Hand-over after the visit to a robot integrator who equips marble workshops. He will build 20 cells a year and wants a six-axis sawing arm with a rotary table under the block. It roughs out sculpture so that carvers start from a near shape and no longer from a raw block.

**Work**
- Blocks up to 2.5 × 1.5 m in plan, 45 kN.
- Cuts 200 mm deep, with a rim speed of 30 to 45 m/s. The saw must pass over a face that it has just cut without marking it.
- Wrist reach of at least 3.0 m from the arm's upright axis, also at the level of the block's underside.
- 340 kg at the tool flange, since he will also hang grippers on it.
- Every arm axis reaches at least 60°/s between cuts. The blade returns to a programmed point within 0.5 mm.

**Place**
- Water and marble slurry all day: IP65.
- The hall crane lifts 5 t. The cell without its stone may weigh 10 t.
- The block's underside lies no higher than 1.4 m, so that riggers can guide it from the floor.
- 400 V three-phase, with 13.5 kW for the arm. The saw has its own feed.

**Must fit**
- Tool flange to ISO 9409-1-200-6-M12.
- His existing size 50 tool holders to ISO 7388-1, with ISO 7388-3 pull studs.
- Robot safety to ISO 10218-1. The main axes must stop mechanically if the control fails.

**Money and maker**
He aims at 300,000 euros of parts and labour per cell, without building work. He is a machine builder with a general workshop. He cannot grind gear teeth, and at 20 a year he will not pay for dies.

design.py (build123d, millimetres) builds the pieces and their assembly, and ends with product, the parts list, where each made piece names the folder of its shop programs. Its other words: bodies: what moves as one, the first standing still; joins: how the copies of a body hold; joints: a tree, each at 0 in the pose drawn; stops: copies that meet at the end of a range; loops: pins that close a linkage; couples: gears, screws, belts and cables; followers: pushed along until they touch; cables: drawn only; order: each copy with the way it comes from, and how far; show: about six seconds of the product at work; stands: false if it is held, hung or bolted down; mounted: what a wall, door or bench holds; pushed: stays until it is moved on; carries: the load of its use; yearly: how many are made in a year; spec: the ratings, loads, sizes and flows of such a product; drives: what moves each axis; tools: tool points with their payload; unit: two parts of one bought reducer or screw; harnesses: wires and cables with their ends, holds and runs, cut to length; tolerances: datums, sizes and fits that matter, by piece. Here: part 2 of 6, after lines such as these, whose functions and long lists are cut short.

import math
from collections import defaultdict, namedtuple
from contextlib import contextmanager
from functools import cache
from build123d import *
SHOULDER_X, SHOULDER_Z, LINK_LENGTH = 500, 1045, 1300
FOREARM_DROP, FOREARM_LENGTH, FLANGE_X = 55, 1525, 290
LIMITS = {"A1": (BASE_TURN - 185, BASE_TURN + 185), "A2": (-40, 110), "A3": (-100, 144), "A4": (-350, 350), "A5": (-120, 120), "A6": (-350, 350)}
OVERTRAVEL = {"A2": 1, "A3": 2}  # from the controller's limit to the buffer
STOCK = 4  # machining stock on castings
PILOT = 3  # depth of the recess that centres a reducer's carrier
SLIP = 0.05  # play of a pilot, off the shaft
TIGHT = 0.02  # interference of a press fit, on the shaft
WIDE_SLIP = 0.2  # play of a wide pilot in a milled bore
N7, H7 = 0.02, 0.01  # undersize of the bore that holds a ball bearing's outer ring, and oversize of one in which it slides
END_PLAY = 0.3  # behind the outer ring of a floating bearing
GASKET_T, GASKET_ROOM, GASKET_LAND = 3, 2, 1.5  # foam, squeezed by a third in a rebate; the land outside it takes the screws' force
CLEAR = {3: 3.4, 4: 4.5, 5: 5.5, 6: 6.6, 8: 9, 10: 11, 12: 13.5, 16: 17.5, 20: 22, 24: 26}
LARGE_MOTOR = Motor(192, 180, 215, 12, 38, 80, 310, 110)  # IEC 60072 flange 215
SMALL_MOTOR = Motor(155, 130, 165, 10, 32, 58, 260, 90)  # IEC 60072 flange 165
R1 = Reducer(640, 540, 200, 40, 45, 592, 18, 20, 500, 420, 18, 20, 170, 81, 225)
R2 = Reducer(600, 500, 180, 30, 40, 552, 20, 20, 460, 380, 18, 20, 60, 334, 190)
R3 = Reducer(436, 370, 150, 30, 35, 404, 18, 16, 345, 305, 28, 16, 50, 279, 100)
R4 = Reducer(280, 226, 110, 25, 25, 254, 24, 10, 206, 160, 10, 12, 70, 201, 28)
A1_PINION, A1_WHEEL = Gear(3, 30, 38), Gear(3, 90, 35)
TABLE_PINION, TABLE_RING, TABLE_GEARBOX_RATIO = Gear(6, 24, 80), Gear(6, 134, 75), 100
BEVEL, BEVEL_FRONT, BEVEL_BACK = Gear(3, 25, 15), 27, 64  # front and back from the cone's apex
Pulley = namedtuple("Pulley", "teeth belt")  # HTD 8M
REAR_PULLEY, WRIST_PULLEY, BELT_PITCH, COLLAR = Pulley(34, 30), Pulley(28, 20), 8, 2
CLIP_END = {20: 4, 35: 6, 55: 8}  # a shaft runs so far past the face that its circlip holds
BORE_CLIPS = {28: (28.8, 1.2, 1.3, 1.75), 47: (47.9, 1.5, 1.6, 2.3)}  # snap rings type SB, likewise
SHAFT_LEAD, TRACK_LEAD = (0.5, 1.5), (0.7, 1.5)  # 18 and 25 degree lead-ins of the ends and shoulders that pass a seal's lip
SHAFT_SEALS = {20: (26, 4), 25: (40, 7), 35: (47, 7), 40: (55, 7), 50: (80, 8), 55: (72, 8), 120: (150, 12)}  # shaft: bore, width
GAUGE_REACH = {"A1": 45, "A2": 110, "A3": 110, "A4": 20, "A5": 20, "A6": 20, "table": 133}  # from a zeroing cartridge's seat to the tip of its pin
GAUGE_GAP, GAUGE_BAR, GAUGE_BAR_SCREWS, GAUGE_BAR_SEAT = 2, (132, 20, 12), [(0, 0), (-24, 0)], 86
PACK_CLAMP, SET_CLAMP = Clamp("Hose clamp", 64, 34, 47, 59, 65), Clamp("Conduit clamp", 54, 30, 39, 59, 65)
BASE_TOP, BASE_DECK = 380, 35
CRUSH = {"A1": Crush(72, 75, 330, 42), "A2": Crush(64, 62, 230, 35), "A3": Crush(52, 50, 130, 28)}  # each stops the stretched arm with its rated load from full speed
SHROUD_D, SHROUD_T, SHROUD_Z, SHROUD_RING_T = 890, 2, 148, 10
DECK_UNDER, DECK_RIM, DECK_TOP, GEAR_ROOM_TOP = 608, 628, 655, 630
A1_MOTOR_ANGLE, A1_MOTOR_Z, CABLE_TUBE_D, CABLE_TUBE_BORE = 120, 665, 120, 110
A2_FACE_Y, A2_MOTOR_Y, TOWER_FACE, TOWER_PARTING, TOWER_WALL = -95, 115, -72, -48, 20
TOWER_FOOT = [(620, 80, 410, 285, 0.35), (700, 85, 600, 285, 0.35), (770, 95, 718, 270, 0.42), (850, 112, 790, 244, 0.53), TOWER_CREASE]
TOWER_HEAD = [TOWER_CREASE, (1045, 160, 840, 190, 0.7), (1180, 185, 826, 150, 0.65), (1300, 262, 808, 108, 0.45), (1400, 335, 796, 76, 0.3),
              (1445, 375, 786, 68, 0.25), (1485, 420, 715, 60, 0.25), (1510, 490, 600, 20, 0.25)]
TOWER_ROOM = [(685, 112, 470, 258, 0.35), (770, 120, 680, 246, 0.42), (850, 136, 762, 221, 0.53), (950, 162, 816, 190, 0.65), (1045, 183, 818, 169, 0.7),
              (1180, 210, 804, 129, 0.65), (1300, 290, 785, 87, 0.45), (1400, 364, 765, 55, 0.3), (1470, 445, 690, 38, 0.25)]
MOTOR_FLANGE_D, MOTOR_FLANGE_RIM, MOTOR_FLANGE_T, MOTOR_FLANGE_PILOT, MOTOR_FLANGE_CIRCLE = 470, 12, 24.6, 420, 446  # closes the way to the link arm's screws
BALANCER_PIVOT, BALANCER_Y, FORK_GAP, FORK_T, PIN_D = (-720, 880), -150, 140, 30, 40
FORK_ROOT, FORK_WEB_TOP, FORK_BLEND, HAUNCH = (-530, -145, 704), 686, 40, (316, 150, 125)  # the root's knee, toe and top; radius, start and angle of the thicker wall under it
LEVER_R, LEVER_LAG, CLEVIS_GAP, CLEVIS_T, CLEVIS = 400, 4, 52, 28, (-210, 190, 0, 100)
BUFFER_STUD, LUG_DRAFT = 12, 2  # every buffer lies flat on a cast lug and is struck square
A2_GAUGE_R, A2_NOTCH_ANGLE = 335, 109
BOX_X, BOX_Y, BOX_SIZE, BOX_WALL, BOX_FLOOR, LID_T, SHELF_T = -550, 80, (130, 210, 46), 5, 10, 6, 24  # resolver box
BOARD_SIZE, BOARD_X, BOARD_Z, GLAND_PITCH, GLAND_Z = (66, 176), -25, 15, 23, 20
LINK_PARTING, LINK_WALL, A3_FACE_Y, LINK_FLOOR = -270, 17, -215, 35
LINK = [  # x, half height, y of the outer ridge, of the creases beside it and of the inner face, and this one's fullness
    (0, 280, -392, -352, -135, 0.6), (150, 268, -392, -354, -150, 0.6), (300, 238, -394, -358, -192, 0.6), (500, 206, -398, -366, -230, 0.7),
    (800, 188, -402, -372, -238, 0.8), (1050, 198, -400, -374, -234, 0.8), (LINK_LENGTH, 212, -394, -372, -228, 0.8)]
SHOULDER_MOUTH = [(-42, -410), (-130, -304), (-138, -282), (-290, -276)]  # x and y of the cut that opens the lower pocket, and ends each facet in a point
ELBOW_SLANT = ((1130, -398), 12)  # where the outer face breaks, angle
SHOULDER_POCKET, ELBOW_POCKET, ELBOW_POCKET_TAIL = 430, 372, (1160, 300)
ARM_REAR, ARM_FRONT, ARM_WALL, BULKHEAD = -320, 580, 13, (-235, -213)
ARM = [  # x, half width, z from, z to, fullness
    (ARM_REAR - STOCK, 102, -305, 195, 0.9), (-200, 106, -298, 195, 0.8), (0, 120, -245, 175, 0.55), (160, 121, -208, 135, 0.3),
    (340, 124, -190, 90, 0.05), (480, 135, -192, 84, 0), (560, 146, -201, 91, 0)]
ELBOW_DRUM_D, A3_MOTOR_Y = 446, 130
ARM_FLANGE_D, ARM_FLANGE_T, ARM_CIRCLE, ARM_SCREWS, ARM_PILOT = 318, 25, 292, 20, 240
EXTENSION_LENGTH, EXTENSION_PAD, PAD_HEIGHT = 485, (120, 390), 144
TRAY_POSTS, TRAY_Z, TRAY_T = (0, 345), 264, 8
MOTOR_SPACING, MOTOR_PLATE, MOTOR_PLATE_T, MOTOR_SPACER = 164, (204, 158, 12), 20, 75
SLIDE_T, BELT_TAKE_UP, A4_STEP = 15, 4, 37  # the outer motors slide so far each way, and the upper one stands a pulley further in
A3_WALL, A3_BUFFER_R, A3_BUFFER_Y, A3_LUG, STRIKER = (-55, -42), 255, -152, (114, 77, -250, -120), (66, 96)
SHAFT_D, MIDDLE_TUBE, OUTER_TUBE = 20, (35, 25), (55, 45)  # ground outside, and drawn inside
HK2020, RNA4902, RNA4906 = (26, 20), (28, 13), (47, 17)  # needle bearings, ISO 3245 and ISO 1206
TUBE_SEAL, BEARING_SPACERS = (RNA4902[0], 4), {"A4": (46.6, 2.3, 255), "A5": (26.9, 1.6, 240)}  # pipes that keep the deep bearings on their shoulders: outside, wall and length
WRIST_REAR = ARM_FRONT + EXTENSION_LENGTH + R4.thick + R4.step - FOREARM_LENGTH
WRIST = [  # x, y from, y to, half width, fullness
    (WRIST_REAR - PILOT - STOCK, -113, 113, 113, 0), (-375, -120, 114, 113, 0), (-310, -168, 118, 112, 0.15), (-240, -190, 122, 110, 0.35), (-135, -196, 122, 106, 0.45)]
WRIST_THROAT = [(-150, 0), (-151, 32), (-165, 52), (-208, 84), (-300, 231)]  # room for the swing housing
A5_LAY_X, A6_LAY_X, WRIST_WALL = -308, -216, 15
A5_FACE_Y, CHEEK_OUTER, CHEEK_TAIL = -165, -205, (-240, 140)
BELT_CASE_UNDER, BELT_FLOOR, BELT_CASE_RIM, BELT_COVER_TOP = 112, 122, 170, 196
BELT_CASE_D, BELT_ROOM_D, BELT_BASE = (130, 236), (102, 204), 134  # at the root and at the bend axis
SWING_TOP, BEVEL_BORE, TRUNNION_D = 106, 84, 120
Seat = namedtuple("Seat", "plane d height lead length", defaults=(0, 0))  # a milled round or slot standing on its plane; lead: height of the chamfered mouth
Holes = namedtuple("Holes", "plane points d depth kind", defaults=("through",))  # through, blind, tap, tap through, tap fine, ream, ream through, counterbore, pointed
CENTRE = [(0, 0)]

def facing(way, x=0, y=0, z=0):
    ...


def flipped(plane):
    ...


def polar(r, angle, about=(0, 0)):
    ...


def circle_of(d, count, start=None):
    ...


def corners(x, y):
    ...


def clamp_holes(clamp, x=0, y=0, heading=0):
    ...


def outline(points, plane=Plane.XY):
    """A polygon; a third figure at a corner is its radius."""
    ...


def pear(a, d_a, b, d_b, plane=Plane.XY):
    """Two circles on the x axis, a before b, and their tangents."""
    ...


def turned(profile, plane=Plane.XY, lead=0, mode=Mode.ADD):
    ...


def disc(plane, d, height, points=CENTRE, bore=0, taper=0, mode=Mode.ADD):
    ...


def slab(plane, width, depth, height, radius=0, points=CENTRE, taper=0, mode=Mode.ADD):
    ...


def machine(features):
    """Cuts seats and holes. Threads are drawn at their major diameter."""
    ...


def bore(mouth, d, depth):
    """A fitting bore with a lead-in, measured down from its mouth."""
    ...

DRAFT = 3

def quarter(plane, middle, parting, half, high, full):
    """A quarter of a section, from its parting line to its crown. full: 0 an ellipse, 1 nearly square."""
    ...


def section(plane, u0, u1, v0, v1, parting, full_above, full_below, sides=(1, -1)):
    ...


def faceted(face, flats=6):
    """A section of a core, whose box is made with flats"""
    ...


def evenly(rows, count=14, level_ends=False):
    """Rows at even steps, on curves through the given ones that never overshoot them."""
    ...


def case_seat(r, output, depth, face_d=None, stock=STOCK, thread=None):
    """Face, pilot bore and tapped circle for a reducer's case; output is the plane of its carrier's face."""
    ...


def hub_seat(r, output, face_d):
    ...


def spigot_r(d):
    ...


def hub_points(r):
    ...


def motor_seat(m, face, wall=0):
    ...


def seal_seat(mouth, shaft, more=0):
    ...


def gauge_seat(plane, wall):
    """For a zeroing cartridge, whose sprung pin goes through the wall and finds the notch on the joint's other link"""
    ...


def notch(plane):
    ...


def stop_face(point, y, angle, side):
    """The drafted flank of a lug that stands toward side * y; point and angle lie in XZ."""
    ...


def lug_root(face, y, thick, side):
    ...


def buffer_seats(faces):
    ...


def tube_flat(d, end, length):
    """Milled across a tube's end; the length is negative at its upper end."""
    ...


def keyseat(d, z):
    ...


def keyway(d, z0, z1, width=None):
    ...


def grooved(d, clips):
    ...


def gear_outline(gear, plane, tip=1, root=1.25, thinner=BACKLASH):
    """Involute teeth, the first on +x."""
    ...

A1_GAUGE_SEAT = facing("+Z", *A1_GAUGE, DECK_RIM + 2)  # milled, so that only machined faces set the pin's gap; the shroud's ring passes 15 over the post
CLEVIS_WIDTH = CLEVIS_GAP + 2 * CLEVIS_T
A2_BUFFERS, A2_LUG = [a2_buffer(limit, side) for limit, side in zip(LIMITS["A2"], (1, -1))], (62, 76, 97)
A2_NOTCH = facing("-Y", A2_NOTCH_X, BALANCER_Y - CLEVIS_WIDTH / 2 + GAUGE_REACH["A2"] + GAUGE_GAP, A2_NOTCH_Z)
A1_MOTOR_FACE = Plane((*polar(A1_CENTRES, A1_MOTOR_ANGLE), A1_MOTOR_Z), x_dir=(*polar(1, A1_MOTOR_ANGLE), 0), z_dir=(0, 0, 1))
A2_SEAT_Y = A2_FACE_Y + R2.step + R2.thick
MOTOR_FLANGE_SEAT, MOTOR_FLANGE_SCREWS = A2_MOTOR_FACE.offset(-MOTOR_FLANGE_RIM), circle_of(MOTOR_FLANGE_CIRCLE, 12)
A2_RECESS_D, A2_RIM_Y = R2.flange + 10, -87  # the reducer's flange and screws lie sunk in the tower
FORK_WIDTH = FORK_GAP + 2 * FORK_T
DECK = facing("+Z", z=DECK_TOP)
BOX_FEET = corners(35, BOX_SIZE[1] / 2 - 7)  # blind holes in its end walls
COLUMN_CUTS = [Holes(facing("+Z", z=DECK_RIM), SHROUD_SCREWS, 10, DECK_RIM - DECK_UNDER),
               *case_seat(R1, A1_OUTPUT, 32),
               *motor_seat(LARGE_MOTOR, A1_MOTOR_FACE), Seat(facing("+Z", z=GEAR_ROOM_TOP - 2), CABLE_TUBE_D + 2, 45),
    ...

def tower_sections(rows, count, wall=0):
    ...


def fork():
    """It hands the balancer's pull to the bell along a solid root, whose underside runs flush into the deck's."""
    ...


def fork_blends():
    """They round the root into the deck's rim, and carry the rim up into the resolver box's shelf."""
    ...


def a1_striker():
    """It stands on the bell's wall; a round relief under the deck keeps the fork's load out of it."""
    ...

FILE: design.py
@cache
def column_outside():
    seat, rim, (wall, start, angle) = BASE_TOP + R1.step + R1.thick - STOCK, SHROUD_D / 2, HAUNCH
    haunch = [(290, seat + 40), (wall, seat + 40), (wall + 9, DECK_UNDER, 20), (wall + 34, DECK_UNDER), (wall + 34, DECK_RIM), (290, DECK_RIM)]
    with BuildPart() as part:
        loft(tower_sections(TOWER_FOOT, 9))
        loft(tower_sections(TOWER_HEAD, 16))
        for face in A2_BUFFERS:
            slab(lug_root(face, TOWER_PARTING, A2_LUG[0], -1), *A2_LUG, 8, taper=LUG_DRAFT)
        split(bisect_by=Plane.XY.offset(DECK_UNDER + 5))
        turned([(0, seat), (322, seat), (322, seat + 65), (304, seat + 90), (304, DECK_UNDER, 15), (rim, DECK_UNDER), (rim, DECK_RIM - 3), (rim - 3, DECK_RIM), (400, DECK_RIM, 20), (365, DECK_TOP, 20), (0, DECK_TOP)])
        revolve(outline(haunch, Plane.XZ.rotated((0, 0, start))), Axis.Z, angle)
        disc(A1_GAUGE_SEAT.offset(STOCK), 24, -10, taper=-DRAFT)
        disc(facing("-Y", SHOULDER_X, TOWER_PARTING, SHOULDER_Z), A2_RECESS_D + 36, TOWER_PARTING - A2_RIM_Y, taper=DRAFT)
        turned([(0, -90), (R2.body / 2 + 32, -90), (R2.body / 2 + 22, STOCK, 20), (0, STOCK)], MOTOR_FLANGE_SEAT)
        disc(A2_NOTCH.offset(-40), 28, 40, taper=DRAFT)
        add(a1_striker())
        slab(A1_MOTOR_FACE.offset(STOCK), 204, 204, -25, 20)
        add(fork())
        fork_blends()
        slab(DECK, 300, BOX_SIZE[1] + 10, -SHELF_T, 15, [(BOX_X + 80, BOX_Y)])  # shelf of the resolver box
    return part.part


@cache
def column_room():
    seat = BASE_TOP + R1.step + R1.thick
    with BuildPart() as part:
        loft([faceted(face) for face in tower_sections(TOWER_ROOM, 18, TOWER_WALL)])
        axis, r, recess, back = facing("+Y", SHOULDER_X, 0, SHOULDER_Z), R2.body / 2, A2_RECESS_D / 2, MOTOR_FLANGE_SEAT.origin.Y + STOCK
        turned([(0, TOWER_FACE), (recess + 18, TOWER_FACE), (recess + 18, A2_SEAT_Y + 10, 15), (recess - 10, A2_SEAT_Y + 52, 10), (0, A2_SEAT_Y + 52)], axis, mode=Mode.SUBTRACT)
        turned([(0, back - 19), (r + 12, back - 19, 10), (r + 30, 320), (0, 320)], axis, mode=Mode.SUBTRACT)
        turned([(0, A2_RIM_Y - 10), (recess + 3, A2_RIM_Y - 10), (recess + 1, A2_SEAT_Y - STOCK), (r - STOCK, A2_SEAT_Y - STOCK), (r - STOCK, A2_SEAT_Y + 34), (r + 5, A2_SEAT_Y + 42),
                (r + 5, back - 19), (MOTOR_FLANGE_PILOT / 2 - STOCK, back - 19), (MOTOR_FLANGE_PILOT / 2 - STOCK, back), (r - 6, back, 4), (r + 10, 320), (0, 320)], axis)
        r = R1.body / 2
        turned([(0, seat - 20), (r - STOCK, seat - 20), (r - STOCK, seat + 26), (r + 8, seat + 34), (r + 8, GEAR_ROOM_TOP, 20), (56, GEAR_ROOM_TOP), (56, DECK_TOP + 20), (0, DECK_TOP + 20)])
        disc(A1_MOTOR_FACE.offset(10), 104, -55)
    return part.part


def make_column():
    with BuildPart() as part:
        add(column_outside())
        add(column_room(), mode=Mode.SUBTRACT)
        machine(COLUMN_CUTS)
    return part.part


A2_PLUGS = Holes(Plane.XY, circle_of(330, 4, 0), 16, MOTOR_FLANGE_T, "tap fine")
A2_MOTOR_FLANGE_CUTS = [Holes(Plane.XY, MOTOR_FLANGE_SCREWS, CLEAR[8], MOTOR_FLANGE_RIM), A2_PLUGS, Seat(facing("+Z", z=-MOTOR_FLANGE_T - 0.5), 90, MOTOR_FLANGE_T + 0.5),
                        *motor_seat(LARGE_MOTOR, Plane.XY, wall=MOTOR_FLANGE_T)[1:]]


def make_a2_motor_flange():
    with BuildPart() as part:
        disc(Plane.XY, MOTOR_FLANGE_D, -MOTOR_FLANGE_RIM)
        disc(Plane.XY, MOTOR_FLANGE_PILOT - SLIP, -MOTOR_FLANGE_T)
        machine(A2_MOTOR_FLANGE_CUTS)
    return part.part


GUARD_D, GUARD_T = A2_RECESS_D, 2  # covers the screws of the A2 reducer, flush with the tower
GUARD_SCREWS = circle_of(R2.case_circle, 4, 0)


def make_shoulder_guard_ring():
    with BuildPart() as part:
        disc(Plane.XY, GUARD_D, GUARD_T, bore=R2.body + 4)
        disc(Plane.XY, CLEAR[5] + 0.5, GUARD_T, GUARD_SCREWS, mode=Mode.SUBTRACT)
    return part.part


CABLE_TUBE = [(CABLE_TUBE_BORE / 2, -291), (CABLE_TUBE_BORE / 2 + 2.5, -297), (CABLE_TUBE_D / 2 - 1.5, -297), (CABLE_TUBE_D / 2, -293), (CABLE_TUBE_D / 2, -22),
              (CABLE_TUBE_D / 2 + 1 + TIGHT * 2, -20), (CABLE_TUBE_D / 2 + 1 + TIGHT * 2, 0), (64.5, 0), (64.5, 3), (CABLE_TUBE_BORE / 2 + 4, 3),
              (CABLE_TUBE_BORE / 2, -4)]  # the inner wall of A1's oil room; its foot runs in a seal in the base


def make_cable_tube():
    with BuildPart() as part:
        turned(CABLE_TUBE, lead=0.5)
    return part.part


A1_GEAR_Z, CENTRE_GEAR_CIRCLE, CENTRE_GEAR_WEB = BASE_TOP + R1.length + 5, 148, 21
CENTRE_GEAR = [(63, PILOT), (R1.bore / 2, PILOT), (R1.bore / 2, 0), (138, 0), (138, A1_WHEEL.width), (83, A1_WHEEL.width), (83, CENTRE_GEAR_WEB), (63, CENTRE_GEAR_WEB)]
CENTRE_GEAR_CUTS = [Holes(facing("+Z", z=CENTRE_GEAR_WEB), circle_of(CENTRE_GEAR_CIRCLE, 6), CLEAR[8], CENTRE_GEAR_WEB - PILOT)]


def pinion_blank(gear, shaft, hub, length):
    tip = gear.module * (gear.teeth / 2 + 1)
    return [(shaft / 2, 0), (tip, 0), (tip, gear.width), (hub / 2, gear.width), (hub / 2, length), (shaft / 2, length)]


A1_PINION_BLANK, PINION_SCREW_Z = pinion_blank(A1_PINION, LARGE_MOTOR.shaft + TIGHT, 60, 77), 60
A1_PINION_CUTS = [Holes(facing("-X", -30, 0, PINION_SCREW_Z), CENTRE, 8, 12, "tap through")]
TABLE_SHAFT = 55
TABLE_PINION_BLANK = pinion_blank(TABLE_PINION, TABLE_SHAFT, 90, 90)


def make_centre_gear():
    with BuildPart() as part:
        extrude(gear_outline(A1_WHEEL, Plane.XY.offset(-1), tip=1.1), A1_WHEEL.width + 2, dir=(0, 0, 1))
        turned(CENTRE_GEAR, lead=0.5, mode=Mode.INTERSECT)
        machine(CENTRE_GEAR_CUTS)
    return part.part


def pinion(gear, blank, key, root_radius=0, features=()):
    teeth, root = gear_outline(gear, Plane.XY.offset(-1), tip=1.1), gear.module * (gear.teeth / 2 - 1.25)
    if root_radius:
        teeth = teeth.fillet_2d(root_radius, [v for v in teeth.vertices() if math.hypot(v.X, v.Y) < root + 0.01])
    with BuildPart() as part:
        extrude(teeth, blank[-1][1] + 2, dir=(0, 0, 1))
        turned(blank, lead=0.5, mode=Mode.INTERSECT)
        keyway(2 * blank[0][0], 0, blank[-1][1], key)
        machine(features)
    return part.part


def make_a1_pinion():
    return pinion(A1_PINION, A1_PINION_BLANK, 10, features=A1_PINION_CUTS)


def make_table_pinion():
    return pinion(TABLE_PINION, TABLE_PINION_BLANK, 16, root_radius=2.7)


def pin_profile(grip):
    return [(0, 0.2 - grip), (PIN_D / 2 - 0.02, 0.2 - grip), (PIN_D / 2 - 0.02, 0), (24.5, 0), (24.5, 8), (0, 8)]


def pin_cuts(grip):
    return [Holes(facing("-Z", z=0.2 - grip), CENTRE, 10, 20, "tap")]


PIN_CAP = [(5.5, 0), (24.5, 0), (24.5, 6), (5.5, 6)]


def pin(grip):
    with BuildPart() as part:
        turned(pin_profile(grip), lead=1)
        machine(pin_cuts(grip))
    return part.part


def make_fork_pin():
    return pin(FORK_WIDTH)


def make_lever_pin():
    return pin(CLEVIS_WIDTH)


def make_pin_cap():
    with BuildPart() as part:
        turned(PIN_CAP, lead=0.5)
    return part.part


GLANDS = [(k - 3) * GLAND_PITCH for k in range(7)]
LID_SCREWS = corners(BOX_SIZE[0] / 2 - 8, BOX_SIZE[1] / 2 - 7)
BOARD_HOLES = corners(BOARD_SIZE[0] / 2 - 4, BOARD_SIZE[1] / 2 - 4) + [(x, y) for x in (12,) for y in (-GLAND_PITCH * 1.5, GLAND_PITCH * 1.5)]
BOX_ROOM = (BOX_SIZE[0] - 2 * BOX_WALL, BOX_SIZE[1] - 26, 8)
BOX_POSTS = [(BOARD_X + x, y) for x, y in BOARD_HOLES]
BOX_REBATE = (BOX_SIZE[0] - 2 * GASKET_LAND, BOX_SIZE[1] - 2 * GASKET_LAND, 8 - GASKET_LAND)
BOARD_TAPS = Holes(facing("+Z", z=BOX_FLOOR), BOX_POSTS, 3, 6.5, "tap")
RESOLVER_BOX_CUTS = [Holes(facing("+Z", z=BOX_SIZE[2]), LID_SCREWS, 4, 12, "tap"), Holes(facing("-Z"), BOX_FEET, 6, 14, "tap"),
                     Holes(facing("+X", BOX_SIZE[0] / 2, 0, GLAND_Z), [(y, 0) for y in GLANDS], 12, BOX_WALL, "tap fine")]


def make_resolver_box():
    with BuildPart() as part:
        slab(Plane.XY, *BOX_SIZE, 8)
        slab(Plane.XY.offset(BOX_FLOOR), *BOX_ROOM[:2], BOX_SIZE[2], BOX_ROOM[2], mode=Mode.SUBTRACT)
        slab(Plane.XY.offset(BOX_SIZE[2]), *BOX_REBATE[:2], -GASKET_ROOM, BOX_REBATE[2], mode=Mode.SUBTRACT)
        machine([*RESOLVER_BOX_CUTS, BOARD_TAPS])
    return part.part


def make_resolver_box_lid():
    with BuildPart() as part:
        slab(Plane.XY, *BOX_SIZE[:2], LID_T, 8)
        disc(Plane.XY, CLEAR[4], LID_T, LID_SCREWS, mode=Mode.SUBTRACT)
    return part.part


def make_resolver_box_gasket():
    with BuildPart() as part:
        slab(Plane.XY, *BOX_REBATE[:2], GASKET_T, BOX_REBATE[2])
        slab(Plane.XY, *BOX_ROOM[:2], GASKET_T, BOX_ROOM[2], mode=Mode.SUBTRACT)
        disc(Plane.XY, CLEAR[4], GASKET_T, LID_SCREWS, mode=Mode.SUBTRACT)
    return part.part


def make_resolver_board():
    with BuildPart() as part:
        slab(Plane.XY, *BOARD_SIZE, 1.6)
        disc(Plane.XY, 3.2, 1.6, BOARD_HOLES, mode=Mode.SUBTRACT)
    return part.part


# ================================================================ link arm
LINK_A2, LINK_A3 = facing("-Y", y=A2_FACE_Y), facing("-Y", LINK_LENGTH, A3_FACE_Y)
LEVER_PIN = polar(LEVER_R, 90 + LEVER_LAG)
CLEVIS_FACE = facing("-Y", LEVER_PIN[0], BALANCER_Y - CLEVIS_WIDTH / 2, LEVER_PIN[1])
LOWER_PACK_CLAMP, UPPER_PACK_CLAMP, PACK_BOSS_Y = (35, 200, 0), (865, 135, -48), -401
A3_LUG_X, A3_LUG_HALF = LINK_LENGTH - A3_BUFFER_R - 23, A3_LUG[1] / 2 - (A3_BUFFER_Y - A3_LUG[2]) * math.tan(math.radians(LUG_DRAFT))
A3_BUFFERS = [stop_face((LINK_LENGTH - A3_BUFFER_R, s * A3_LUG_HALF), A3_BUFFER_Y, s * 90, 1) for s in (1, -1)]
A2_GAUGE = CLEVIS_FACE.shift_origin(CLEVIS_FACE.from_local_coords(polar(A2_GAUGE_R - LEVER_R, 90 + LEVER_LAG)))
A3_GAUGE_Y = -134
A3_GAUGE = stop_face((A3_LUG_X - A3_LUG[0] / 2 + (A3_GAUGE_Y - A3_LUG[2]) * math.tan(math.radians(LUG_DRAFT)), 0), A3_GAUGE_Y, 180, 1)
UPPER_SET_CLAMP, SET_BOSS_Y = (LINK_LENGTH - 240, 5, -30), -262  # the conduit lies free in the arm from its mouth to this clamp
LINK_CUTS = [Holes(facing("-Y", y=A2_FACE_Y - LINK_FLOOR - STOCK), [(-115, 45), (-115, -45)], 17.5, LINK_FLOOR + 12),  # drain and clamping holes
             Holes(facing("-Y", y=A3_FACE_Y - LINK_FLOOR - STOCK), [(LINK_LENGTH + 60, 50), (LINK_LENGTH + 60, -50)], 17.5, LINK_FLOOR + 12),
             *hub_seat(R2, LINK_A2, 520), *hub_seat(R3, LINK_A3, 400),
             Holes(flipped(LINK_A2), hub_points(R2), R2.hub_screw, LINK_FLOOR + STOCK, "tap through"),
             Holes(flipped(LINK_A3), hub_points(R3), CLEAR[R3.hub_screw], LINK_FLOOR + STOCK),
             Holes(flipped(CLEVIS_FACE).offset(CLEVIS_WIDTH), CENTRE, PIN_D, CLEVIS_WIDTH, "ream through"),
             *buffer_seats(A3_BUFFERS), *gauge_seat(A2_GAUGE, CLEVIS_WIDTH), *gauge_seat(A3_GAUGE, A3_LUG[0] - 6),
             Seat(LINK_A3.offset(LINK_FLOOR), R3.hub_circle + 28, STOCK + 2),
             Holes(facing("-Y", y=PACK_BOSS_Y), clamp_holes(PACK_CLAMP, *LOWER_PACK_CLAMP) + clamp_holes(PACK_CLAMP, *UPPER_PACK_CLAMP), 6, 14, "tap"),
             Holes(facing("-Y", y=SET_BOSS_Y), clamp_holes(SET_CLAMP, *UPPER_SET_CLAMP), 6, 12, "tap")]


def link_section(row, sides=(1, -1)):
    """Round toward the column; outside, two facets meet in a ridge, and each breaks into its flank at a crease."""
    x, half, ridge, crease, inner, full = row
    plane, edges = Plane((x, 0, 0), x_dir=(0, 0, 1), z_dir=(1, 0, 0)), []
    for s in sides:
        foot, top = Vector(x, LINK_PARTING, s * half), Vector(x, ridge, 0)
        corner = Vector(x, crease, s * (half - (LINK_PARTING - crease) * math.tan(math.radians(DRAFT))))
        below, above = (corner + (end - corner).normalized() * 8 for end in (foot, top))
        edges += [quarter(plane, 0, -LINK_PARTING, s * half, LINK_PARTING - inner, full), Edge.make_line(foot, below), Edge.make_bezier(below, corner, above), Edge.make_line(above, top)][::s]
    if len(sides) == 1:
        edges.append(Edge.make_line((x, ridge, 0), (x, inner, 0)))
    return Face(Wire(edges))


@cache
def link_arm_outside():
    with BuildPart() as part:
        loft([link_section(row) for row in evenly(LINK, level_ends=True)])
        for row, side in ((LINK[0], -1), (LINK[-1], 1)):
            revolve(link_section(row, (side,)), Axis((row[0], 0, 0), (0, 1, 0)), 180)
        (x, y), slope = ELBOW_SLANT[0], math.tan(math.radians(ELBOW_SLANT[1]))
        extrude(outline([(x - 40, y - 40 * slope), (x + 420, y + 420 * slope), (x + 420, y - 30)]), 320, both=True, mode=Mode.SUBTRACT)
        extrude(outline([*SHOULDER_MOUTH, (SHOULDER_MOUTH[-1][0], SHOULDER_MOUTH[0][1])]), 320, both=True, mode=Mode.SUBTRACT)
        turned([(0, -150), (266, -150), (246, PILOT + STOCK), (0, PILOT + STOCK)], flipped(LINK_A2))
        turned([(0, -40), (196, -40), (188, PILOT + STOCK), (0, PILOT + STOCK)], flipped(LINK_A3))
        for depth in (0, CLEVIS_WIDTH - CLEVIS_T):
            cheek = Plane(CLEVIS_FACE.offset(-depth).origin, x_dir=(LEVER_PIN[0], 0, LEVER_PIN[1]), z_dir=(0, 1, 0))
            extrude(pear(*CLEVIS, cheek), CLEVIS_T, dir=(0, 1, 0))
        slab(facing("+Y", A3_LUG_X, A3_LUG[2]), *A3_LUG[:2], A3_LUG[3] - A3_LUG[2], 8, taper=LUG_DRAFT)
        for x, z, heading in (LOWER_PACK_CLAMP, UPPER_PACK_CLAMP):
            slab(facing("+Y", x, PACK_BOSS_Y, z).rotated((0, -heading, 0)), PACK_CLAMP.width + 4, PACK_CLAMP.bore + 34, 48, 10, taper=-12)
    return part.part


@cache
def link_arm_room():
    rows = [(x, half - LINK_WALL - 2, ridge + LINK_WALL, crease + LINK_WALL, min(inner - LINK_WALL, -172), full * 0.9) for x, half, ridge, crease, inner, full in LINK[:-1]]
    with BuildPart() as part:
        loft([link_section(row) for row in evenly([*rows, (1190, 130, -356, -340, -262, 0.6)], level_ends=True)])
        revolve(link_section(rows[0], (-1,)), Axis.Y, 180)
        turned([(0, LINK_FLOOR - 12), (140, LINK_FLOOR - 12, 10), (150, LINK_FLOOR + STOCK), (SHOULDER_POCKET / 2, LINK_FLOOR + STOCK, 10), (SHOULDER_POCKET / 2 + 36, 140), (0, 140)], LINK_A2)
        extrude(pear(*ELBOW_POCKET_TAIL, LINK_LENGTH, ELBOW_POCKET, facing("-Y", y=A3_FACE_Y - LINK_FLOOR - STOCK)), 160, dir=(0, -1, 0))
        turned([(0, LINK_FLOOR - 12), (108, LINK_FLOOR - 12, 10), (120, LINK_FLOOR + STOCK + 1), (0, LINK_FLOOR + STOCK + 1)], LINK_A3)
        disc(facing("-Y", y=SET_BOSS_Y), 96, -25, [UPPER_SET_CLAMP[:2]], mode=Mode.SUBTRACT)
        for output, r in ((LINK_A2, 140), (LINK_A3, 108)):
            turned([(0, -6), (r, -6, 6), (r + 10, 12), (0, 12)], flipped(output))
    return part.part


def make_link_arm():
    with BuildPart() as part:
        add(link_arm_outside())
        add(link_arm_room(), mode=Mode.SUBTRACT)
        machine(LINK_CUTS)
    return part.part


# ================================================================ forearm
A3_OUTPUT, A3_MOTOR_FACE = facing("-Y", y=A3_FACE_Y), facing("+Y", y=A3_MOTOR_Y)
A3_SEAT_Y = A3_FACE_Y + R3.step + R3.thick
ARM_FACE, ARM_BACK = facing("+X", ARM_FRONT, 0, -FOREARM_DROP), facing("-X", ARM_REAR, 0, -FOREARM_DROP)
BULKHEAD_FACE = facing("-X", BULKHEAD[0], 0, -FOREARM_DROP)
MOTOR_PLATE_SCREWS, MOTOR_PLATE_PINS, SLIDE_SCREWS = corners(88, 30), [(88, 0), (-88, 0)], corners(88, 30)
SLIDE_SEATS = {axis: Plane((ARM_REAR + step, 0, side * MOTOR_SPACING - FOREARM_DROP), x_dir=(0, -side, 0), z_dir=(-1, 0, 0)) for axis, side, step in (("A4", 1, A4_STEP), ("A5", -1, 0))}
A4_SEAT_FACE = Plane(SLIDE_SEATS["A4"].location * Pos(0, 11)) * RectangleRounded(250, 190, 12)
JACK_SEAT = ARM[0][3] + FOREARM_DROP - MOTOR_SPACING + 1
JACK_PADS = [Plane(seat.location * facing("+Y", 0, JACK_SEAT, -10).location) for seat in SLIDE_SEATS.values()]
BELT_WINDOW, WINDOW_COVER, WINDOW_SCREWS = (36, 70), (54, 114, 4), [(0, 47), (0, -47)]  # to guide each belt on, and to measure its tension
BELT_WINDOWS = [facing("-Y", seat.origin.X + 30, -108, (seat.origin.Z - FOREARM_DROP) / 2) for seat in SLIDE_SEATS.values()]
A3_PLUGS = [Holes(facing("+Z", y=-97).rotated((0, angle, 0)).offset(ELBOW_DRUM_D / 2 - 2.7), CENTRE, 16, 28, "tap fine") for angle in (-20, 175)]  # fill and drain
A3_SEAL_FACE = facing("-Y", y=A3_WALL[0])
CORE_PLUGS = [Holes(face, circle_of(304, 4, 0), 16, wall, "tap fine") for face, wall in ((facing("+Y", y=A3_MOTOR_Y - 8), 24), (A3_SEAL_FACE, A3_WALL[1] - A3_WALL[0]))]
A3_MOTOR_SEAT = motor_seat(LARGE_MOTOR, A3_MOTOR_FACE, wall=28)
ARM_PAD_Y = 160  # the casting lies on these faces to be machined
A3_STRIKERS = [stop_face(polar(A3_LUG_HALF + CRUSH["A3"].height, angle + side * 90, polar(A3_BUFFER_R - 22, angle)), A3_BUFFER_Y, angle - side * 90, -1)
               for angle, side in ((180 + LIMITS["A3"][0] - OVERTRAVEL["A3"], -1), (180 + LIMITS["A3"][1] + OVERTRAVEL["A3"], 1))]
TRAY_SCREWS = [(x, y) for x in TRAY_POSTS for y in (-22, 22)]
ARM_CLAMP, ARM_CLAMP_Z, REAR_CLAMP, REAR_CLAMP_Y = (290, -52, 115), 104, (-270, -120, 0), 110
ARM_CUTS = [Holes(BULKHEAD_FACE.offset(STOCK), [polar(62, a) for a in range(-110, 111, 20)], 7, 30),  # clamping holes between two dry rooms
            *case_seat(R3, A3_OUTPUT, 42, stock=A3_SEAT_Y + ARM_PAD_Y), seal_seat(A3_SEAL_FACE, R3.bore), *CORE_PLUGS, *A3_PLUGS, *A3_MOTOR_SEAT,
            Seat(ARM_FACE, ARM_FLANGE_D + 10, STOCK + 2), bore(ARM_FACE, ARM_PILOT, 8), Holes(ARM_FACE, circle_of(ARM_CIRCLE, ARM_SCREWS), 12, 23, "tap"),
            Seat(Plane(ARM_BACK.origin, x_dir=(0, 0, 1), z_dir=(-1, 0, 0)), 230, STOCK + 2, 0, 400), Holes(ARM_BACK, MOTOR_PLATE_SCREWS, 8, 18, "tap"),
            Holes(ARM_BACK, MOTOR_PLATE_PINS, 10, 12, "ream"), *[Holes(seat, SLIDE_SCREWS, 8, 17, "tap") for seat in SLIDE_SEATS.values()],
            *[f for face in BELT_WINDOWS for f in (Seat(face.rotated((0, 90, 0)), WINDOW_COVER[0] + 6, STOCK + 2, 0, WINDOW_COVER[1]), Holes(face, WINDOW_SCREWS, 6, 14, "tap"))],
            Seat(BULKHEAD_FACE, 110, STOCK + 2), bore(BULKHEAD_FACE, 90 - N7, 18),
            Holes(facing("+Y", y=REAR_CLAMP_Y), clamp_holes(SET_CLAMP, *REAR_CLAMP), 6, 12, "tap"), notch(facing("-Z", 0, A3_GAUGE_Y - 4, 3.5 - ELBOW_DRUM_D / 2)),
            Holes(facing("+Z", z=TRAY_Z), TRAY_SCREWS, 10, 18, "tap"),
            Holes(facing("+Z", z=ARM_CLAMP_Z), clamp_holes(SET_CLAMP, *ARM_CLAMP), 6, 12, "tap")]


def arm_loft(rows):
    loft([section(Plane((x, 0, 0), x_dir=(0, 0, 1), z_dir=(1, 0, 0)), z0, z1, -half, half, 0, full, full) for x, half, z0, z1, full in evenly(rows)])

@cache
def arm_housing_outside():
    r = ELBOW_DRUM_D / 2
    with BuildPart() as part:
        arm_loft(ARM)
        turned([(0, -ARM_PAD_Y), (r - 4, -ARM_PAD_Y), (r, 0), (r - 16, A3_MOTOR_Y - 8, 35), (135, A3_MOTOR_Y - 8), (131, A3_MOTOR_Y + STOCK), (0, A3_MOTOR_Y + STOCK)], facing("+Y"))
        turned([(0, -70), (125, -70), (ARM_FLANGE_D / 2, -34, 10), (ARM_FLANGE_D / 2, STOCK), (0, STOCK)], ARM_FACE)
        slab(facing("+Y", ARM_FRONT - 26, 100, -FOREARM_DROP), 50, 130, ARM_PAD_Y - 100, 8, taper=2)
        for x in TRAY_POSTS:
            slab(facing("+Z", x, 0, TRAY_Z), 30, 76, -210, 12)
        slab(facing("+Y", y=70), 44, 98, REAR_CLAMP_Y - 70, 10, [REAR_CLAMP[:2]], taper=DRAFT)
        slab(facing("+Z", z=ARM_CLAMP_Z), 92, 84, -70, points=[(ARM_CLAMP[0], -42)])
        for face in A3_STRIKERS:
            slab(lug_root(face, 0, STRIKER[0], -1), *STRIKER, ARM_PAD_Y, 8, taper=LUG_DRAFT)
        for face in BELT_WINDOWS:
            slab(face.offset(-16), WINDOW_COVER[0] + 2, WINDOW_COVER[1] + 2, 16 + STOCK, 12, taper=DRAFT)
        for pad in JACK_PADS:
            disc(pad, 16, -6)
        slab(SLIDE_SEATS["A4"].offset(STOCK), 250, 200, A4_STEP + 5, points=[(0, MOTOR_PLATE[1] / 2 + 100 - MOTOR_SPACING)], mode=Mode.SUBTRACT)
    return part.part


@cache
def arm_housing_room():
    rows = [(x, half - ARM_WALL, z0 + ARM_WALL + 1, z1 - ARM_WALL - 1, full) for x, half, z0, z1, full in ARM[1:-1]]
    r = R3.body / 2
    with BuildPart() as part:
        arm_loft([(BULKHEAD[1], *rows[0][1:]), *rows[1:], (550, 106, -161, 51, 0), (ARM_FRONT + 15, 104, -159, 49, 0)])
        turned([(0, A3_WALL[0]), (r + 21, A3_WALL[0]), (r + 23, 0), (r + 10, A3_MOTOR_Y - 28, 25), (45, A3_MOTOR_Y - 28), (45, A3_MOTOR_Y + 15), (0, A3_MOTOR_Y + 15)], facing("+Y"))
        disc(facing("-Y", y=A3_WALL[1]), 2 * (r + 17 + ARM_WALL), 110, mode=Mode.SUBTRACT)  # walls A3's oil off from the dry forearm
        turned([(0, A3_SEAT_Y - 15), (r - STOCK, A3_SEAT_Y - 15), (r - STOCK, A3_SEAT_Y + 36), (r + 6, A3_SEAT_Y + 44), (r + 17, A3_SEAT_Y + 65), (r + 17, A3_WALL[0], 8),
                (35, A3_WALL[0]), (35, 0), (0, 0)], facing("+Y"))
        slab(BULKHEAD_FACE.offset(-3), 150, 450, 107, 45)
        for seat in SLIDE_SEATS.values():  # bars under the joints between motor plate and slides
            slab(seat.offset(-9), 160, 33, 70, points=[(0, -80.5)], mode=Mode.SUBTRACT)
        for face in BELT_WINDOWS:
            slab(face.offset(STOCK + 5), *BELT_WINDOW, -47, 12)
        disc(BULKHEAD_FACE.offset(STOCK), 108, -10, mode=Mode.SUBTRACT)
        disc(BULKHEAD_FACE.offset(10), 70, -45)
    return part.part


def make_arm_housing():
    with BuildPart() as part:
        add(arm_housing_outside())
        add(arm_housing_room(), mode=Mode.SUBTRACT)
        extrude(A4_SEAT_FACE, STOCK + 2, mode=Mode.SUBTRACT)
        machine(ARM_CUTS)
    return part.part


EXTENSION_END = facing("+Z", z=EXTENSION_LENGTH)
EXTENSION_TOP = Plane((0, PAD_HEIGHT, 0), x_dir=(0, 0, 1), z_dir=(0, 1, 0))
CHANNEL_FEET, WING_SCREWS = [(150, 0), (200, 0)], [(305, 0), (340, 0)]
EXTENSION_BORE, EXTENSION_SEAT, EXTENSION_SEAM, SPIGOT, FLANGE_LAND = 218, 76, 392, 5, 133
A4_COVER_Z, A4_COVER_BORE, A4_COVER_T, A4_COVER_SCREWS = EXTENSION_LENGTH - 92, 182, 8, circle_of(199, 6)  # closes A4's oil room
A4_PLUGS = [Holes(facing("+X", z=EXTENSION_LENGTH - 68).rotated((0, 0, angle)).offset(R4.flange / 2 - 0.3), CENTRE, 16, 28, "tap fine") for angle in (60, -60)]
A4_GAUGE_X = WRIST_REAR + 12
EXTENSION_CUTS = [Holes(facing("-Z"), circle_of(ARM_CIRCLE, ARM_SCREWS), CLEAR[12], ARM_FLANGE_T),
                  Holes(EXTENSION_END, circle_of(R4.case_circle, R4.case_count), R4.case_screw, 20, "tap"),
                  Holes(EXTENSION_TOP, CHANNEL_FEET + WING_SCREWS, 10, 17, "tap"), *A4_PLUGS,
                  Holes(EXTENSION_END.offset(-EXTENSION_SEAT), A4_COVER_SCREWS, 6, EXTENSION_LENGTH - EXTENSION_SEAT - A4_COVER_Z, "tap through"),
                  notch(facing("-Y", 0, -R4.flange / 2, FOREARM_LENGTH + A4_GAUGE_X - GAUGE_BAR_SEAT - ARM_FRONT))]


@cache
def arm_extension_outside():
    with BuildPart() as part:
        turned([(0, -SPIGOT - 3), (ARM_FLANGE_D / 2, -SPIGOT - 3), (ARM_FLANGE_D / 2, ARM_FLANGE_T + 2), (123, ARM_FLANGE_T + 4, 6), (129, 300, 300),
                (R4.flange / 2 - 3, EXTENSION_SEAM), (R4.flange / 2, EXTENSION_SEAM + 1), (R4.flange / 2, EXTENSION_LENGTH + 3), (0, EXTENSION_LENGTH + 3)])
        extrude(pear(EXTENSION_PAD[0] + 20, 40, EXTENSION_PAD[1] - 20, 40, EXTENSION_TOP.offset(-35)), 35, dir=(0, 1, 0), taper=5)
    return part.part


@cache
def arm_extension_room():
    mouth, floor = A4_COVER_BORE / 2, EXTENSION_LENGTH - EXTENSION_SEAT + 3
    with BuildPart() as part:
        turned([(0, -20), (EXTENSION_BORE / 2, -20), (EXTENSION_BORE / 2, 25), (111, 60), (117, 300), (122, A4_COVER_Z, 10), (mouth + 2, A4_COVER_Z), (mouth - STOCK, A4_COVER_Z + 6),
                (mouth - STOCK, floor), (R4.body / 2 - STOCK, floor), (R4.body / 2 - STOCK, EXTENSION_LENGTH + 15), (0, EXTENSION_LENGTH + 15)])
    return part.part


def make_arm_extension():
    spigot, seat, end = (ARM_PILOT - WIDE_SLIP) / 2, R4.body / 2, EXTENSION_LENGTH
    with BuildPart() as part:
        add(arm_extension_outside())
        add(arm_extension_room(), mode=Mode.SUBTRACT)
        turned([(0, -20), (170, -20), (170, 0), (spigot, 0), (spigot, 1 - SPIGOT), (spigot - 1, -SPIGOT), (0, -SPIGOT)], mode=Mode.SUBTRACT)
        turned([(0, end - EXTENSION_SEAT), (seat, end - EXTENSION_SEAT), (seat, end - 1), (seat + 1, end), (170, end), (170, end + 20), (0, end + 20)], mode=Mode.SUBTRACT)
        turned([(FLANGE_LAND, ARM_FLANGE_T), (170, ARM_FLANGE_T), (170, ARM_FLANGE_T + 10), (FLANGE_LAND, ARM_FLANGE_T + 10)], mode=Mode.SUBTRACT)
        disc(Plane.XY.offset(A4_COVER_Z), A4_COVER_BORE, 30, mode=Mode.SUBTRACT)
        machine(EXTENSION_CUTS)
    return part.part


O_RING, O_RING_GROOVE = (175, 3), (A4_COVER_BORE / 2 - 2.4, 5, 9)  # floor, from, to
A4_SEAL_R, A4_SEAL_Z = SHAFT_SEALS[OUTER_TUBE[0]][0] / 2, 4
A4_COVER = [(31, -A4_COVER_T), (106, -A4_COVER_T), (106, 0), (spigot_r(A4_COVER_BORE), 0), (spigot_r(A4_COVER_BORE), 12), (A4_SEAL_R, 12), (A4_SEAL_R, A4_SEAL_Z), (31, A4_SEAL_Z)]
A4_COVER_CUTS = [Holes(facing("-Z", z=-A4_COVER_T), A4_COVER_SCREWS, CLEAR[6], A4_COVER_T)]


def make_a4_oil_cover():
    floor, z0, z1 = O_RING_GROOVE
    with BuildPart() as part:
        turned(A4_COVER, lead=1)
        disc(Plane.XY.offset(z0), A4_COVER_BORE, z1 - z0, bore=2 * floor, mode=Mode.SUBTRACT)
        machine(A4_COVER_CUTS)
    return part.part


def make_belt_window_cover():
    with BuildPart() as part:
        slab(Plane.XY, *WINDOW_COVER, 11)
        disc(Plane.XY, 7, WINDOW_COVER[2], WINDOW_SCREWS, mode=Mode.SUBTRACT)
    return part.part


SLIDE_LIP = (93, 108, 20)  # from, to and depth; its screw bears on the arm housing and draws the belt tight
SLIDE = [(102, -78, 12), (102, 70, 20), (30, SLIDE_LIP[1], 12), (-30, SLIDE_LIP[1], 12), (-102, 70, 20), (-102, -78, 12)]
SLIDE_TOP, JACK_HOLE = facing("+Z", z=SLIDE_T), Holes(facing("+Y", 0, SLIDE_LIP[1], -10), CENTRE, 8, SLIDE_LIP[1] - SLIDE_LIP[0], "tap through")
MOTOR_SLIDE_CUTS = [Holes(SLIDE_TOP, circle_of(SMALL_MOTOR.circle, 4), 10, SLIDE_T, "tap through"), Seat(facing("+Z", z=-0.5), 100, SLIDE_T + 0.5), bore(SLIDE_TOP, SMALL_MOTOR.pilot, 5),
                    *[Seat(facing("+Z", x, y, -0.5).rotated((0, 0, 90)), CLEAR[8], SLIDE_T + 0.5, 0, 2 * BELT_TAKE_UP) for x, y in SLIDE_SCREWS], JACK_HOLE]


def make_motor_slide():
    with BuildPart() as part:
        extrude(outline(SLIDE, SLIDE_TOP), -SLIDE_T - SLIDE_LIP[2])
        slab(Plane.XY, 250, 2 * SLIDE_LIP[0], -SLIDE_LIP[2], mode=Mode.SUBTRACT)
        machine(MOTOR_SLIDE_CUTS)
    return part.part


MOTOR_PLATE_TOP = facing("+Z", z=MOTOR_PLATE_T)
MOTOR_PLATE_CUTS = [Holes(MOTOR_PLATE_TOP, circle_of(SMALL_MOTOR.circle, 4), 10, MOTOR_PLATE_T, "tap through"),
                    Holes(MOTOR_PLATE_TOP, MOTOR_PLATE_SCREWS, CLEAR[8], MOTOR_PLATE_T),
                    Holes(MOTOR_PLATE_TOP, MOTOR_PLATE_PINS[:1], 10, MOTOR_PLATE_T, "ream through"),
                    Holes(MOTOR_PLATE_TOP, MOTOR_PLATE_PINS[1:], 10.2, MOTOR_PLATE_T),  # the second dowel only clocks the plate
                    Seat(facing("+Z", z=-0.5), 100, MOTOR_PLATE_T + 0.5), bore(MOTOR_PLATE_TOP, SMALL_MOTOR.pilot, 5)]


def make_motor_plate():
    with BuildPart() as part:
        slab(Plane.XY, *MOTOR_PLATE[:2], MOTOR_PLATE_T, MOTOR_PLATE[2])
        machine(MOTOR_PLATE_CUTS)
    return part.part


COUPLING_SCREW_R = 22
COUPLING_PORT = Holes(facing("-X", -SMALL_MOTOR.flange / 2, COUPLING_SCREW_R, 47), CENTRE, 16, 38, "tap fine")  # a key reaches the screw of the coupling's rear hub through it
MOTOR_SPACER_CUTS = [COUPLING_PORT, Holes(facing("+Z", z=MOTOR_SPACER), circle_of(SMALL_MOTOR.circle, 4), CLEAR[10], MOTOR_SPACER),
                     Seat(facing("+Z", z=-4.5), 100, MOTOR_SPACER + 4.5), bore(facing("+Z", z=MOTOR_SPACER), SMALL_MOTOR.pilot, 5)]


def make_motor_spacer():
    with BuildPart() as part:
        slab(Plane.XY, SMALL_MOTOR.flange, SMALL_MOTOR.flange, MOTOR_SPACER, 16)
        disc(Plane.XY, SMALL_MOTOR.pilot - WIDE_SLIP, -4)
        machine(MOTOR_SPACER_CUTS)
    return part.part


# Long shafts lie along z, which is the forearm's x
REAR_PULLEY_LENGTH, WRIST_PULLEY_LENGTH = (p.belt + 3 + COLLAR for p in (REAR_PULLEY, WRIST_PULLEY))
A4_PULLEY_X = BULKHEAD[0]
A5_PULLEY_X = A4_PULLEY_X - A4_STEP
COUPLING_X, COUPLING_LENGTH = -318, 80
A4_TUBE = (A4_PULLEY_X - REAR_PULLEY_LENGTH, FOREARM_LENGTH + WRIST_REAR - 62)  # its front end plugs into the A4 reducer, and draws out when the extension comes off
A5_TUBE = (A5_PULLEY_X - REAR_PULLEY_LENGTH, FOREARM_LENGTH + A5_LAY_X - BEVEL_FRONT + CLIP_END[MIDDLE_TUBE[0]])
NOSE_CAP_T, NOSE_BEARING = 9, (20, 42, 12)
A6_NOSE_X = WRIST_THROAT[0][0] - NOSE_CAP_T  # front of the ball bearing that locates the inner shaft, beyond its gear
A6_GEAR_END = FOREARM_LENGTH + A6_LAY_X - BEVEL_FRONT
A6_SHAFT = (COUPLING_X - 36, FOREARM_LENGTH + A6_NOSE_X - 0.5)
UPPER_BELT_BASE = BELT_BASE + WRIST_PULLEY_LENGTH + 1
A5_CROSS = (A5_FACE_Y + 55, UPPER_BELT_BASE + WRIST_PULLEY_LENGTH)
KEY_IN = 14.5  # from a shaft's end to the middle of its key


def end_keyseats(d, span):
    return [keyseat(d, span[0] + KEY_IN), keyseat(d, span[1] - KEY_IN)]


def end_clips(d, span):
    """For the circlip at each end: the face that it holds, and on which side of this it lies."""
    return [(span[0] + CLIP_END[d], -1), (span[1] - CLIP_END[d], 1)]


FLAT_DEPTH = 2
GEAR_FLAT, PULLEY_FLAT, GEAR_PIN_Z = BEVEL_BACK - BEVEL_FRONT + CLIP_END[MIDDLE_TUBE[0]] - 1, REAR_PULLEY_LENGTH - COLLAR - 0.5, 56
A4_TUBE_CUTS = [tube_flat(OUTER_TUBE[0], A4_TUBE[0], PULLEY_FLAT), tube_flat(OUTER_TUBE[0], A4_TUBE[1], -51)]
A5_TUBE_CUTS = [tube_flat(MIDDLE_TUBE[0], A5_TUBE[0], PULLEY_FLAT), tube_flat(MIDDLE_TUBE[0], A5_TUBE[1], -GEAR_FLAT)]
A4_TUBE_CLIPS, A5_CROSS_CLIPS = end_clips(OUTER_TUBE[0], A4_TUBE)[:1], end_clips(SHAFT_D, A5_CROSS)[1:]
A5_TUBE_CLIPS = [(A5_PULLEY_X - COLLAR, 1), *end_clips(MIDDLE_TUBE[0], A5_TUBE)]
Stack = namedtuple("Stack", "span bore seal seal_width bearing width rear front")  # what slides into the reamed seat at each end of a tube, from its shoulder out to a snap ring and a seal
STACKS = {"A4": Stack(A4_TUBE, RNA4906[0], "Shaft seal 35", SHAFT_SEALS[35][1], "RNA4906", RNA4906[1], ["bearing"], ["bearing", "spacer"]),
          "A5": Stack(A5_TUBE, RNA4902[0], "Tube seal", TUBE_SEAL[1], "RNA4902", RNA4902[1], *[["bearing", "spacer", "bearing"]] * 2)}


def stack_lengths(axis, items):
    return [STACKS[axis].width if item == "bearing" else BEARING_SPACERS[axis][2] for item in items]


def needle_seats(axis):
    s = STACKS[axis]
    return [Holes(facing(way, z=end), CENTRE, s.bore, sum(stack_lengths(axis, items)) + 2.5 + s.seal_width, "ream") for way, end, items in zip(("-Z", "+Z"), s.span, (s.rear, s.front))]


def seat_grooves(axis):
    """Diameter, from and to of the snap rings' grooves."""
    s = STACKS[axis]
    d, _, width, _ = BORE_CLIPS[s.bore]
    return [(d, *sorted(end + side * (s.seal_width + 2.2 - z) for z in (0, width))) for side, end in zip((1, -1), s.span)]


A6_SHAFT_CUTS = [*end_keyseats(SHAFT_D, (A6_SHAFT[0], A6_GEAR_END)), Holes(facing("+Z", z=A6_SHAFT[1]), CENTRE, 8, 17, "tap"),
                 Holes(facing("+Y", 0, SHAFT_D / 2, FOREARM_LENGTH + A6_LAY_X - GEAR_PIN_Z), CENTRE, 5, SHAFT_D, "ream through")]
A5_CROSS_CUTS = [Seat(Plane((SHAFT_D / 2 - FLAT_DEPTH, 0, A5_CROSS[0] + 20), x_dir=(0, 0, 1), z_dir=(1, 0, 0)), 20, FLAT_DEPTH + 1, 0, 40), keyseat(SHAFT_D, A5_CROSS[1] - KEY_IN)]


def long_shaft(d, inside, span, features, clips=(), axis=None):
    (z0, z1), (drop, lead), r = span, SHAFT_LEAD, d / 2
    with BuildPart() as part:
        turned([(inside / 2, z0), (r - drop, z0), (r, z0 + lead), (r, z1 - lead), (r - drop, z1), (inside / 2, z1)])
        for seat, (groove, low, high) in zip(needle_seats(axis), seat_grooves(axis)) if axis else ():
            machine([seat])
            disc(seat.plane, seat.d + 1, -1, taper=45, mode=Mode.SUBTRACT)
            disc(Plane.XY.offset(low), groove, high - low, mode=Mode.SUBTRACT)
        grooved(d, clips)
        machine(features)
    return part.part


def make_a4_drive_tube():
    return long_shaft(*OUTER_TUBE, A4_TUBE, A4_TUBE_CUTS, A4_TUBE_CLIPS, "A4")


def make_a5_drive_tube():
    return long_shaft(*MIDDLE_TUBE, A5_TUBE, A5_TUBE_CUTS, A5_TUBE_CLIPS, "A5")


def make_a6_drive_shaft():
    return long_shaft(SHAFT_D, 0, A6_SHAFT, A6_SHAFT_CUTS)


def make_a5_cross_shaft():
    return long_shaft(SHAFT_D, 0, A5_CROSS, A5_CROSS_CUTS, A5_CROSS_CLIPS)


def bearing_spacer(axis):
    d, wall, length = BEARING_SPACERS[axis]
    return make_ring(d - 2 * wall, d, length)


def make_a4_bearing_spacer():
    return bearing_spacer("A4")


def make_a5_bearing_spacer():
    return bearing_spacer("A5")


# ================================================================ wrist
A4_OUTPUT, A5_OUTPUT = facing("+X", WRIST_REAR), facing("-Y", y=A5_FACE_Y)
LAY_X = (A5_LAY_X + A6_LAY_X) / 2
LAY_SPAN = A6_LAY_X - A5_LAY_X
CHEEK_JOINT = facing("-Y", y=A5_FACE_Y + PILOT)
CHEEK_RING = [(x - 222, z) for x, z in circle_of(112, 10)]  # eight M16 of class 12.9 hold 8,400 N m by friction alone
CHEEK_PINS = CHEEK_RING[2::5]
CHEEK_SCREWS = [p for p in CHEEK_RING if p not in CHEEK_PINS]
CHEEK_SEAT = Seat(facing("-Y", -210, A5_FACE_Y + PILOT), 260, STOCK + 2)
CARRIER_SCREWS = [(LAY_X, 37), (LAY_X, -37)]
BELT_COVER_SCREWS = [(A5_LAY_X - 58, 0), *[polar(110, a) for a in (-95, -35, 35, 95)], *[(x, s * z) for x, z in ((-290, 62), (-220, 74), (-150, 86), (-80, 98)) for s in (1, -1)]]
IDLER, TENSIONER_THROW = Pulley(24, WRIST_PULLEY.belt - 1), 6  # toothed, and inside the belt, which is never bent backward
TENSIONER_Z = (WRIST_PULLEY.teeth - IDLER.teeth) * BELT_PITCH / math.pi / 2 + TENSIONER_THROW
TENSIONERS = [facing("+Y", -140, BELT_FLOOR + 2, TENSIONER_Z), facing("+Y", -91, BELT_BASE - 2, -TENSIONER_Z)]
TENSIONER_RISE = UPPER_BELT_BASE - BELT_BASE + BELT_FLOOR + 2 - (BELT_BASE - 2)
NOSE_FACE, NOSE_SCREWS = facing("+X", A6_NOSE_X), circle_of(56, 4)
WRIST_PLUGS = [Holes(facing(way, -290).offset(111.2), CENTRE, 16, 18, "tap fine") for way in ("+Z", "-Z")]  # fill and drain of the mitre gears' oil bath
A4_GAUGE_PAD = Plane((A4_GAUGE_X, 0, GAUGE_BAR[2] - R4.flange / 2 - GAUGE_GAP - GAUGE_REACH["A4"]), x_dir=(-1, 0, 0), z_dir=(0, 0, -1))
A5_GAUGE_X, A5_GAUGE_Z = polar(132, -60)
A5_GAUGE = facing("+Y", A5_GAUGE_X, SWING_TOP + GAUGE_REACH["A5"], A5_GAUGE_Z)
A5_NOTCH, A5_GAUGE_EAR = A5_GAUGE.offset(-GAUGE_REACH["A5"] - GAUGE_GAP), A5_GAUGE.origin.Y - BELT_CASE_UNDER
A5_BUFFER, A5_BUFFER_BOSS = (40, 12), (24, 16)  # the pad holds the swing housing off the nose cap; a boss parts its stud from the oil bath
A5_BUFFER_FACES = [Plane((-189, 0, s * 69.9), x_dir=(0, 1, 0), z_dir=(32, 0, s * 43)) for s in (1, -1)]
WRIST_CUTS = [*hub_seat(R4, A4_OUTPUT, 240), Seat(flipped(A4_OUTPUT).offset(-6), 105, 6), bore(flipped(A4_OUTPUT).offset(-6), 90, 32),
              Holes(flipped(A4_OUTPUT), hub_points(R4), R4.hub_screw, 23, "tap"),
              CHEEK_SEAT, Holes(CHEEK_JOINT, CHEEK_SCREWS, 16, 27, "tap"), Holes(CHEEK_JOINT, CHEEK_PINS, 16, 20, "ream"),
              Seat(facing("+Y", A5_LAY_X / 2, BELT_CASE_RIM), 250, STOCK + 2, 0, -A5_LAY_X), Holes(facing("+Y", y=BELT_CASE_RIM), BELT_COVER_SCREWS, 6, 14, "tap"),
              Seat(facing("+Y", LAY_X, BELT_FLOOR), 98, STOCK + 2, 0, LAY_SPAN), Holes(facing("+Y", y=BELT_FLOOR), CARRIER_SCREWS, 8, 18, "tap"),
              *[bore(facing("+Y", x, BELT_FLOOR), BEVEL_BORE, 38) for x in (A5_LAY_X, A6_LAY_X)],
              Seat(facing("+Y", y=BELT_BASE - 2), 184, STOCK + 2), bore(facing("+Y", y=BELT_BASE - 2), 150 + 2 * H7, 16 + END_PLAY),
              *[f for seat in TENSIONERS for f in (Seat(seat, 30, STOCK + 1), Holes(seat, CENTRE, 8, seat.origin.Y - BELT_CASE_UNDER, "tap through"))],
              Seat(NOSE_FACE, 72, NOSE_CAP_T + 1), bore(NOSE_FACE, NOSE_BEARING[1] + H7, NOSE_BEARING[2]), Seat(NOSE_FACE.offset(-16), 36, 5), Holes(NOSE_FACE, NOSE_SCREWS, 4, 9, "tap"),
              *WRIST_PLUGS, Holes(A4_GAUGE_PAD, GAUGE_BAR_SCREWS, 6, 15, "tap"), *gauge_seat(A5_GAUGE, A5_GAUGE_EAR),
              *[Holes(face, CENTRE, 6, 8, "tap") for face in A5_BUFFER_FACES]]


def throat(shift, y0, y1):
    side = [(x - shift, z) for x, z in WRIST_THROAT[1:]] + [(200, WRIST_THROAT[-1][1])]
    extrude(outline([(WRIST_THROAT[0][0] - shift, 0), *side, *[(x, -z) for x, z in side[::-1]]], facing("+Y", y=y0)), y1 - y0, mode=Mode.SUBTRACT)


def wrist_loft(rows):
    loft([section(facing("+X", x), y0, y1, -half, half, 0, full, full) for x, y0, y1, half, full in evenly(rows, 10)])


@cache
def wrist_body_outside():
    with BuildPart() as part:
        wrist_loft(WRIST)
        extrude(pear(A5_LAY_X, BELT_CASE_D[0], 0, BELT_CASE_D[1], facing("+Y", y=50)), BELT_CASE_RIM + STOCK - 50, dir=(0, 1, 0))
        throat(0, -250, BELT_CASE_UNDER)
        extrude(pear(-20, 40, 0, 26, A5_GAUGE.rotated((0, 60, 0))), A5_GAUGE_EAR, dir=(0, -1, 0))
        slab(flipped(A4_GAUGE_PAD), 44, 22, 45, 6, [(GAUGE_BAR_SCREWS[1][0] / 2, 0)], taper=-DRAFT)
        disc(CHEEK_SEAT.plane.offset(STOCK), CHEEK_SEAT.d + 40, 40, mode=Mode.SUBTRACT)
    return part.part
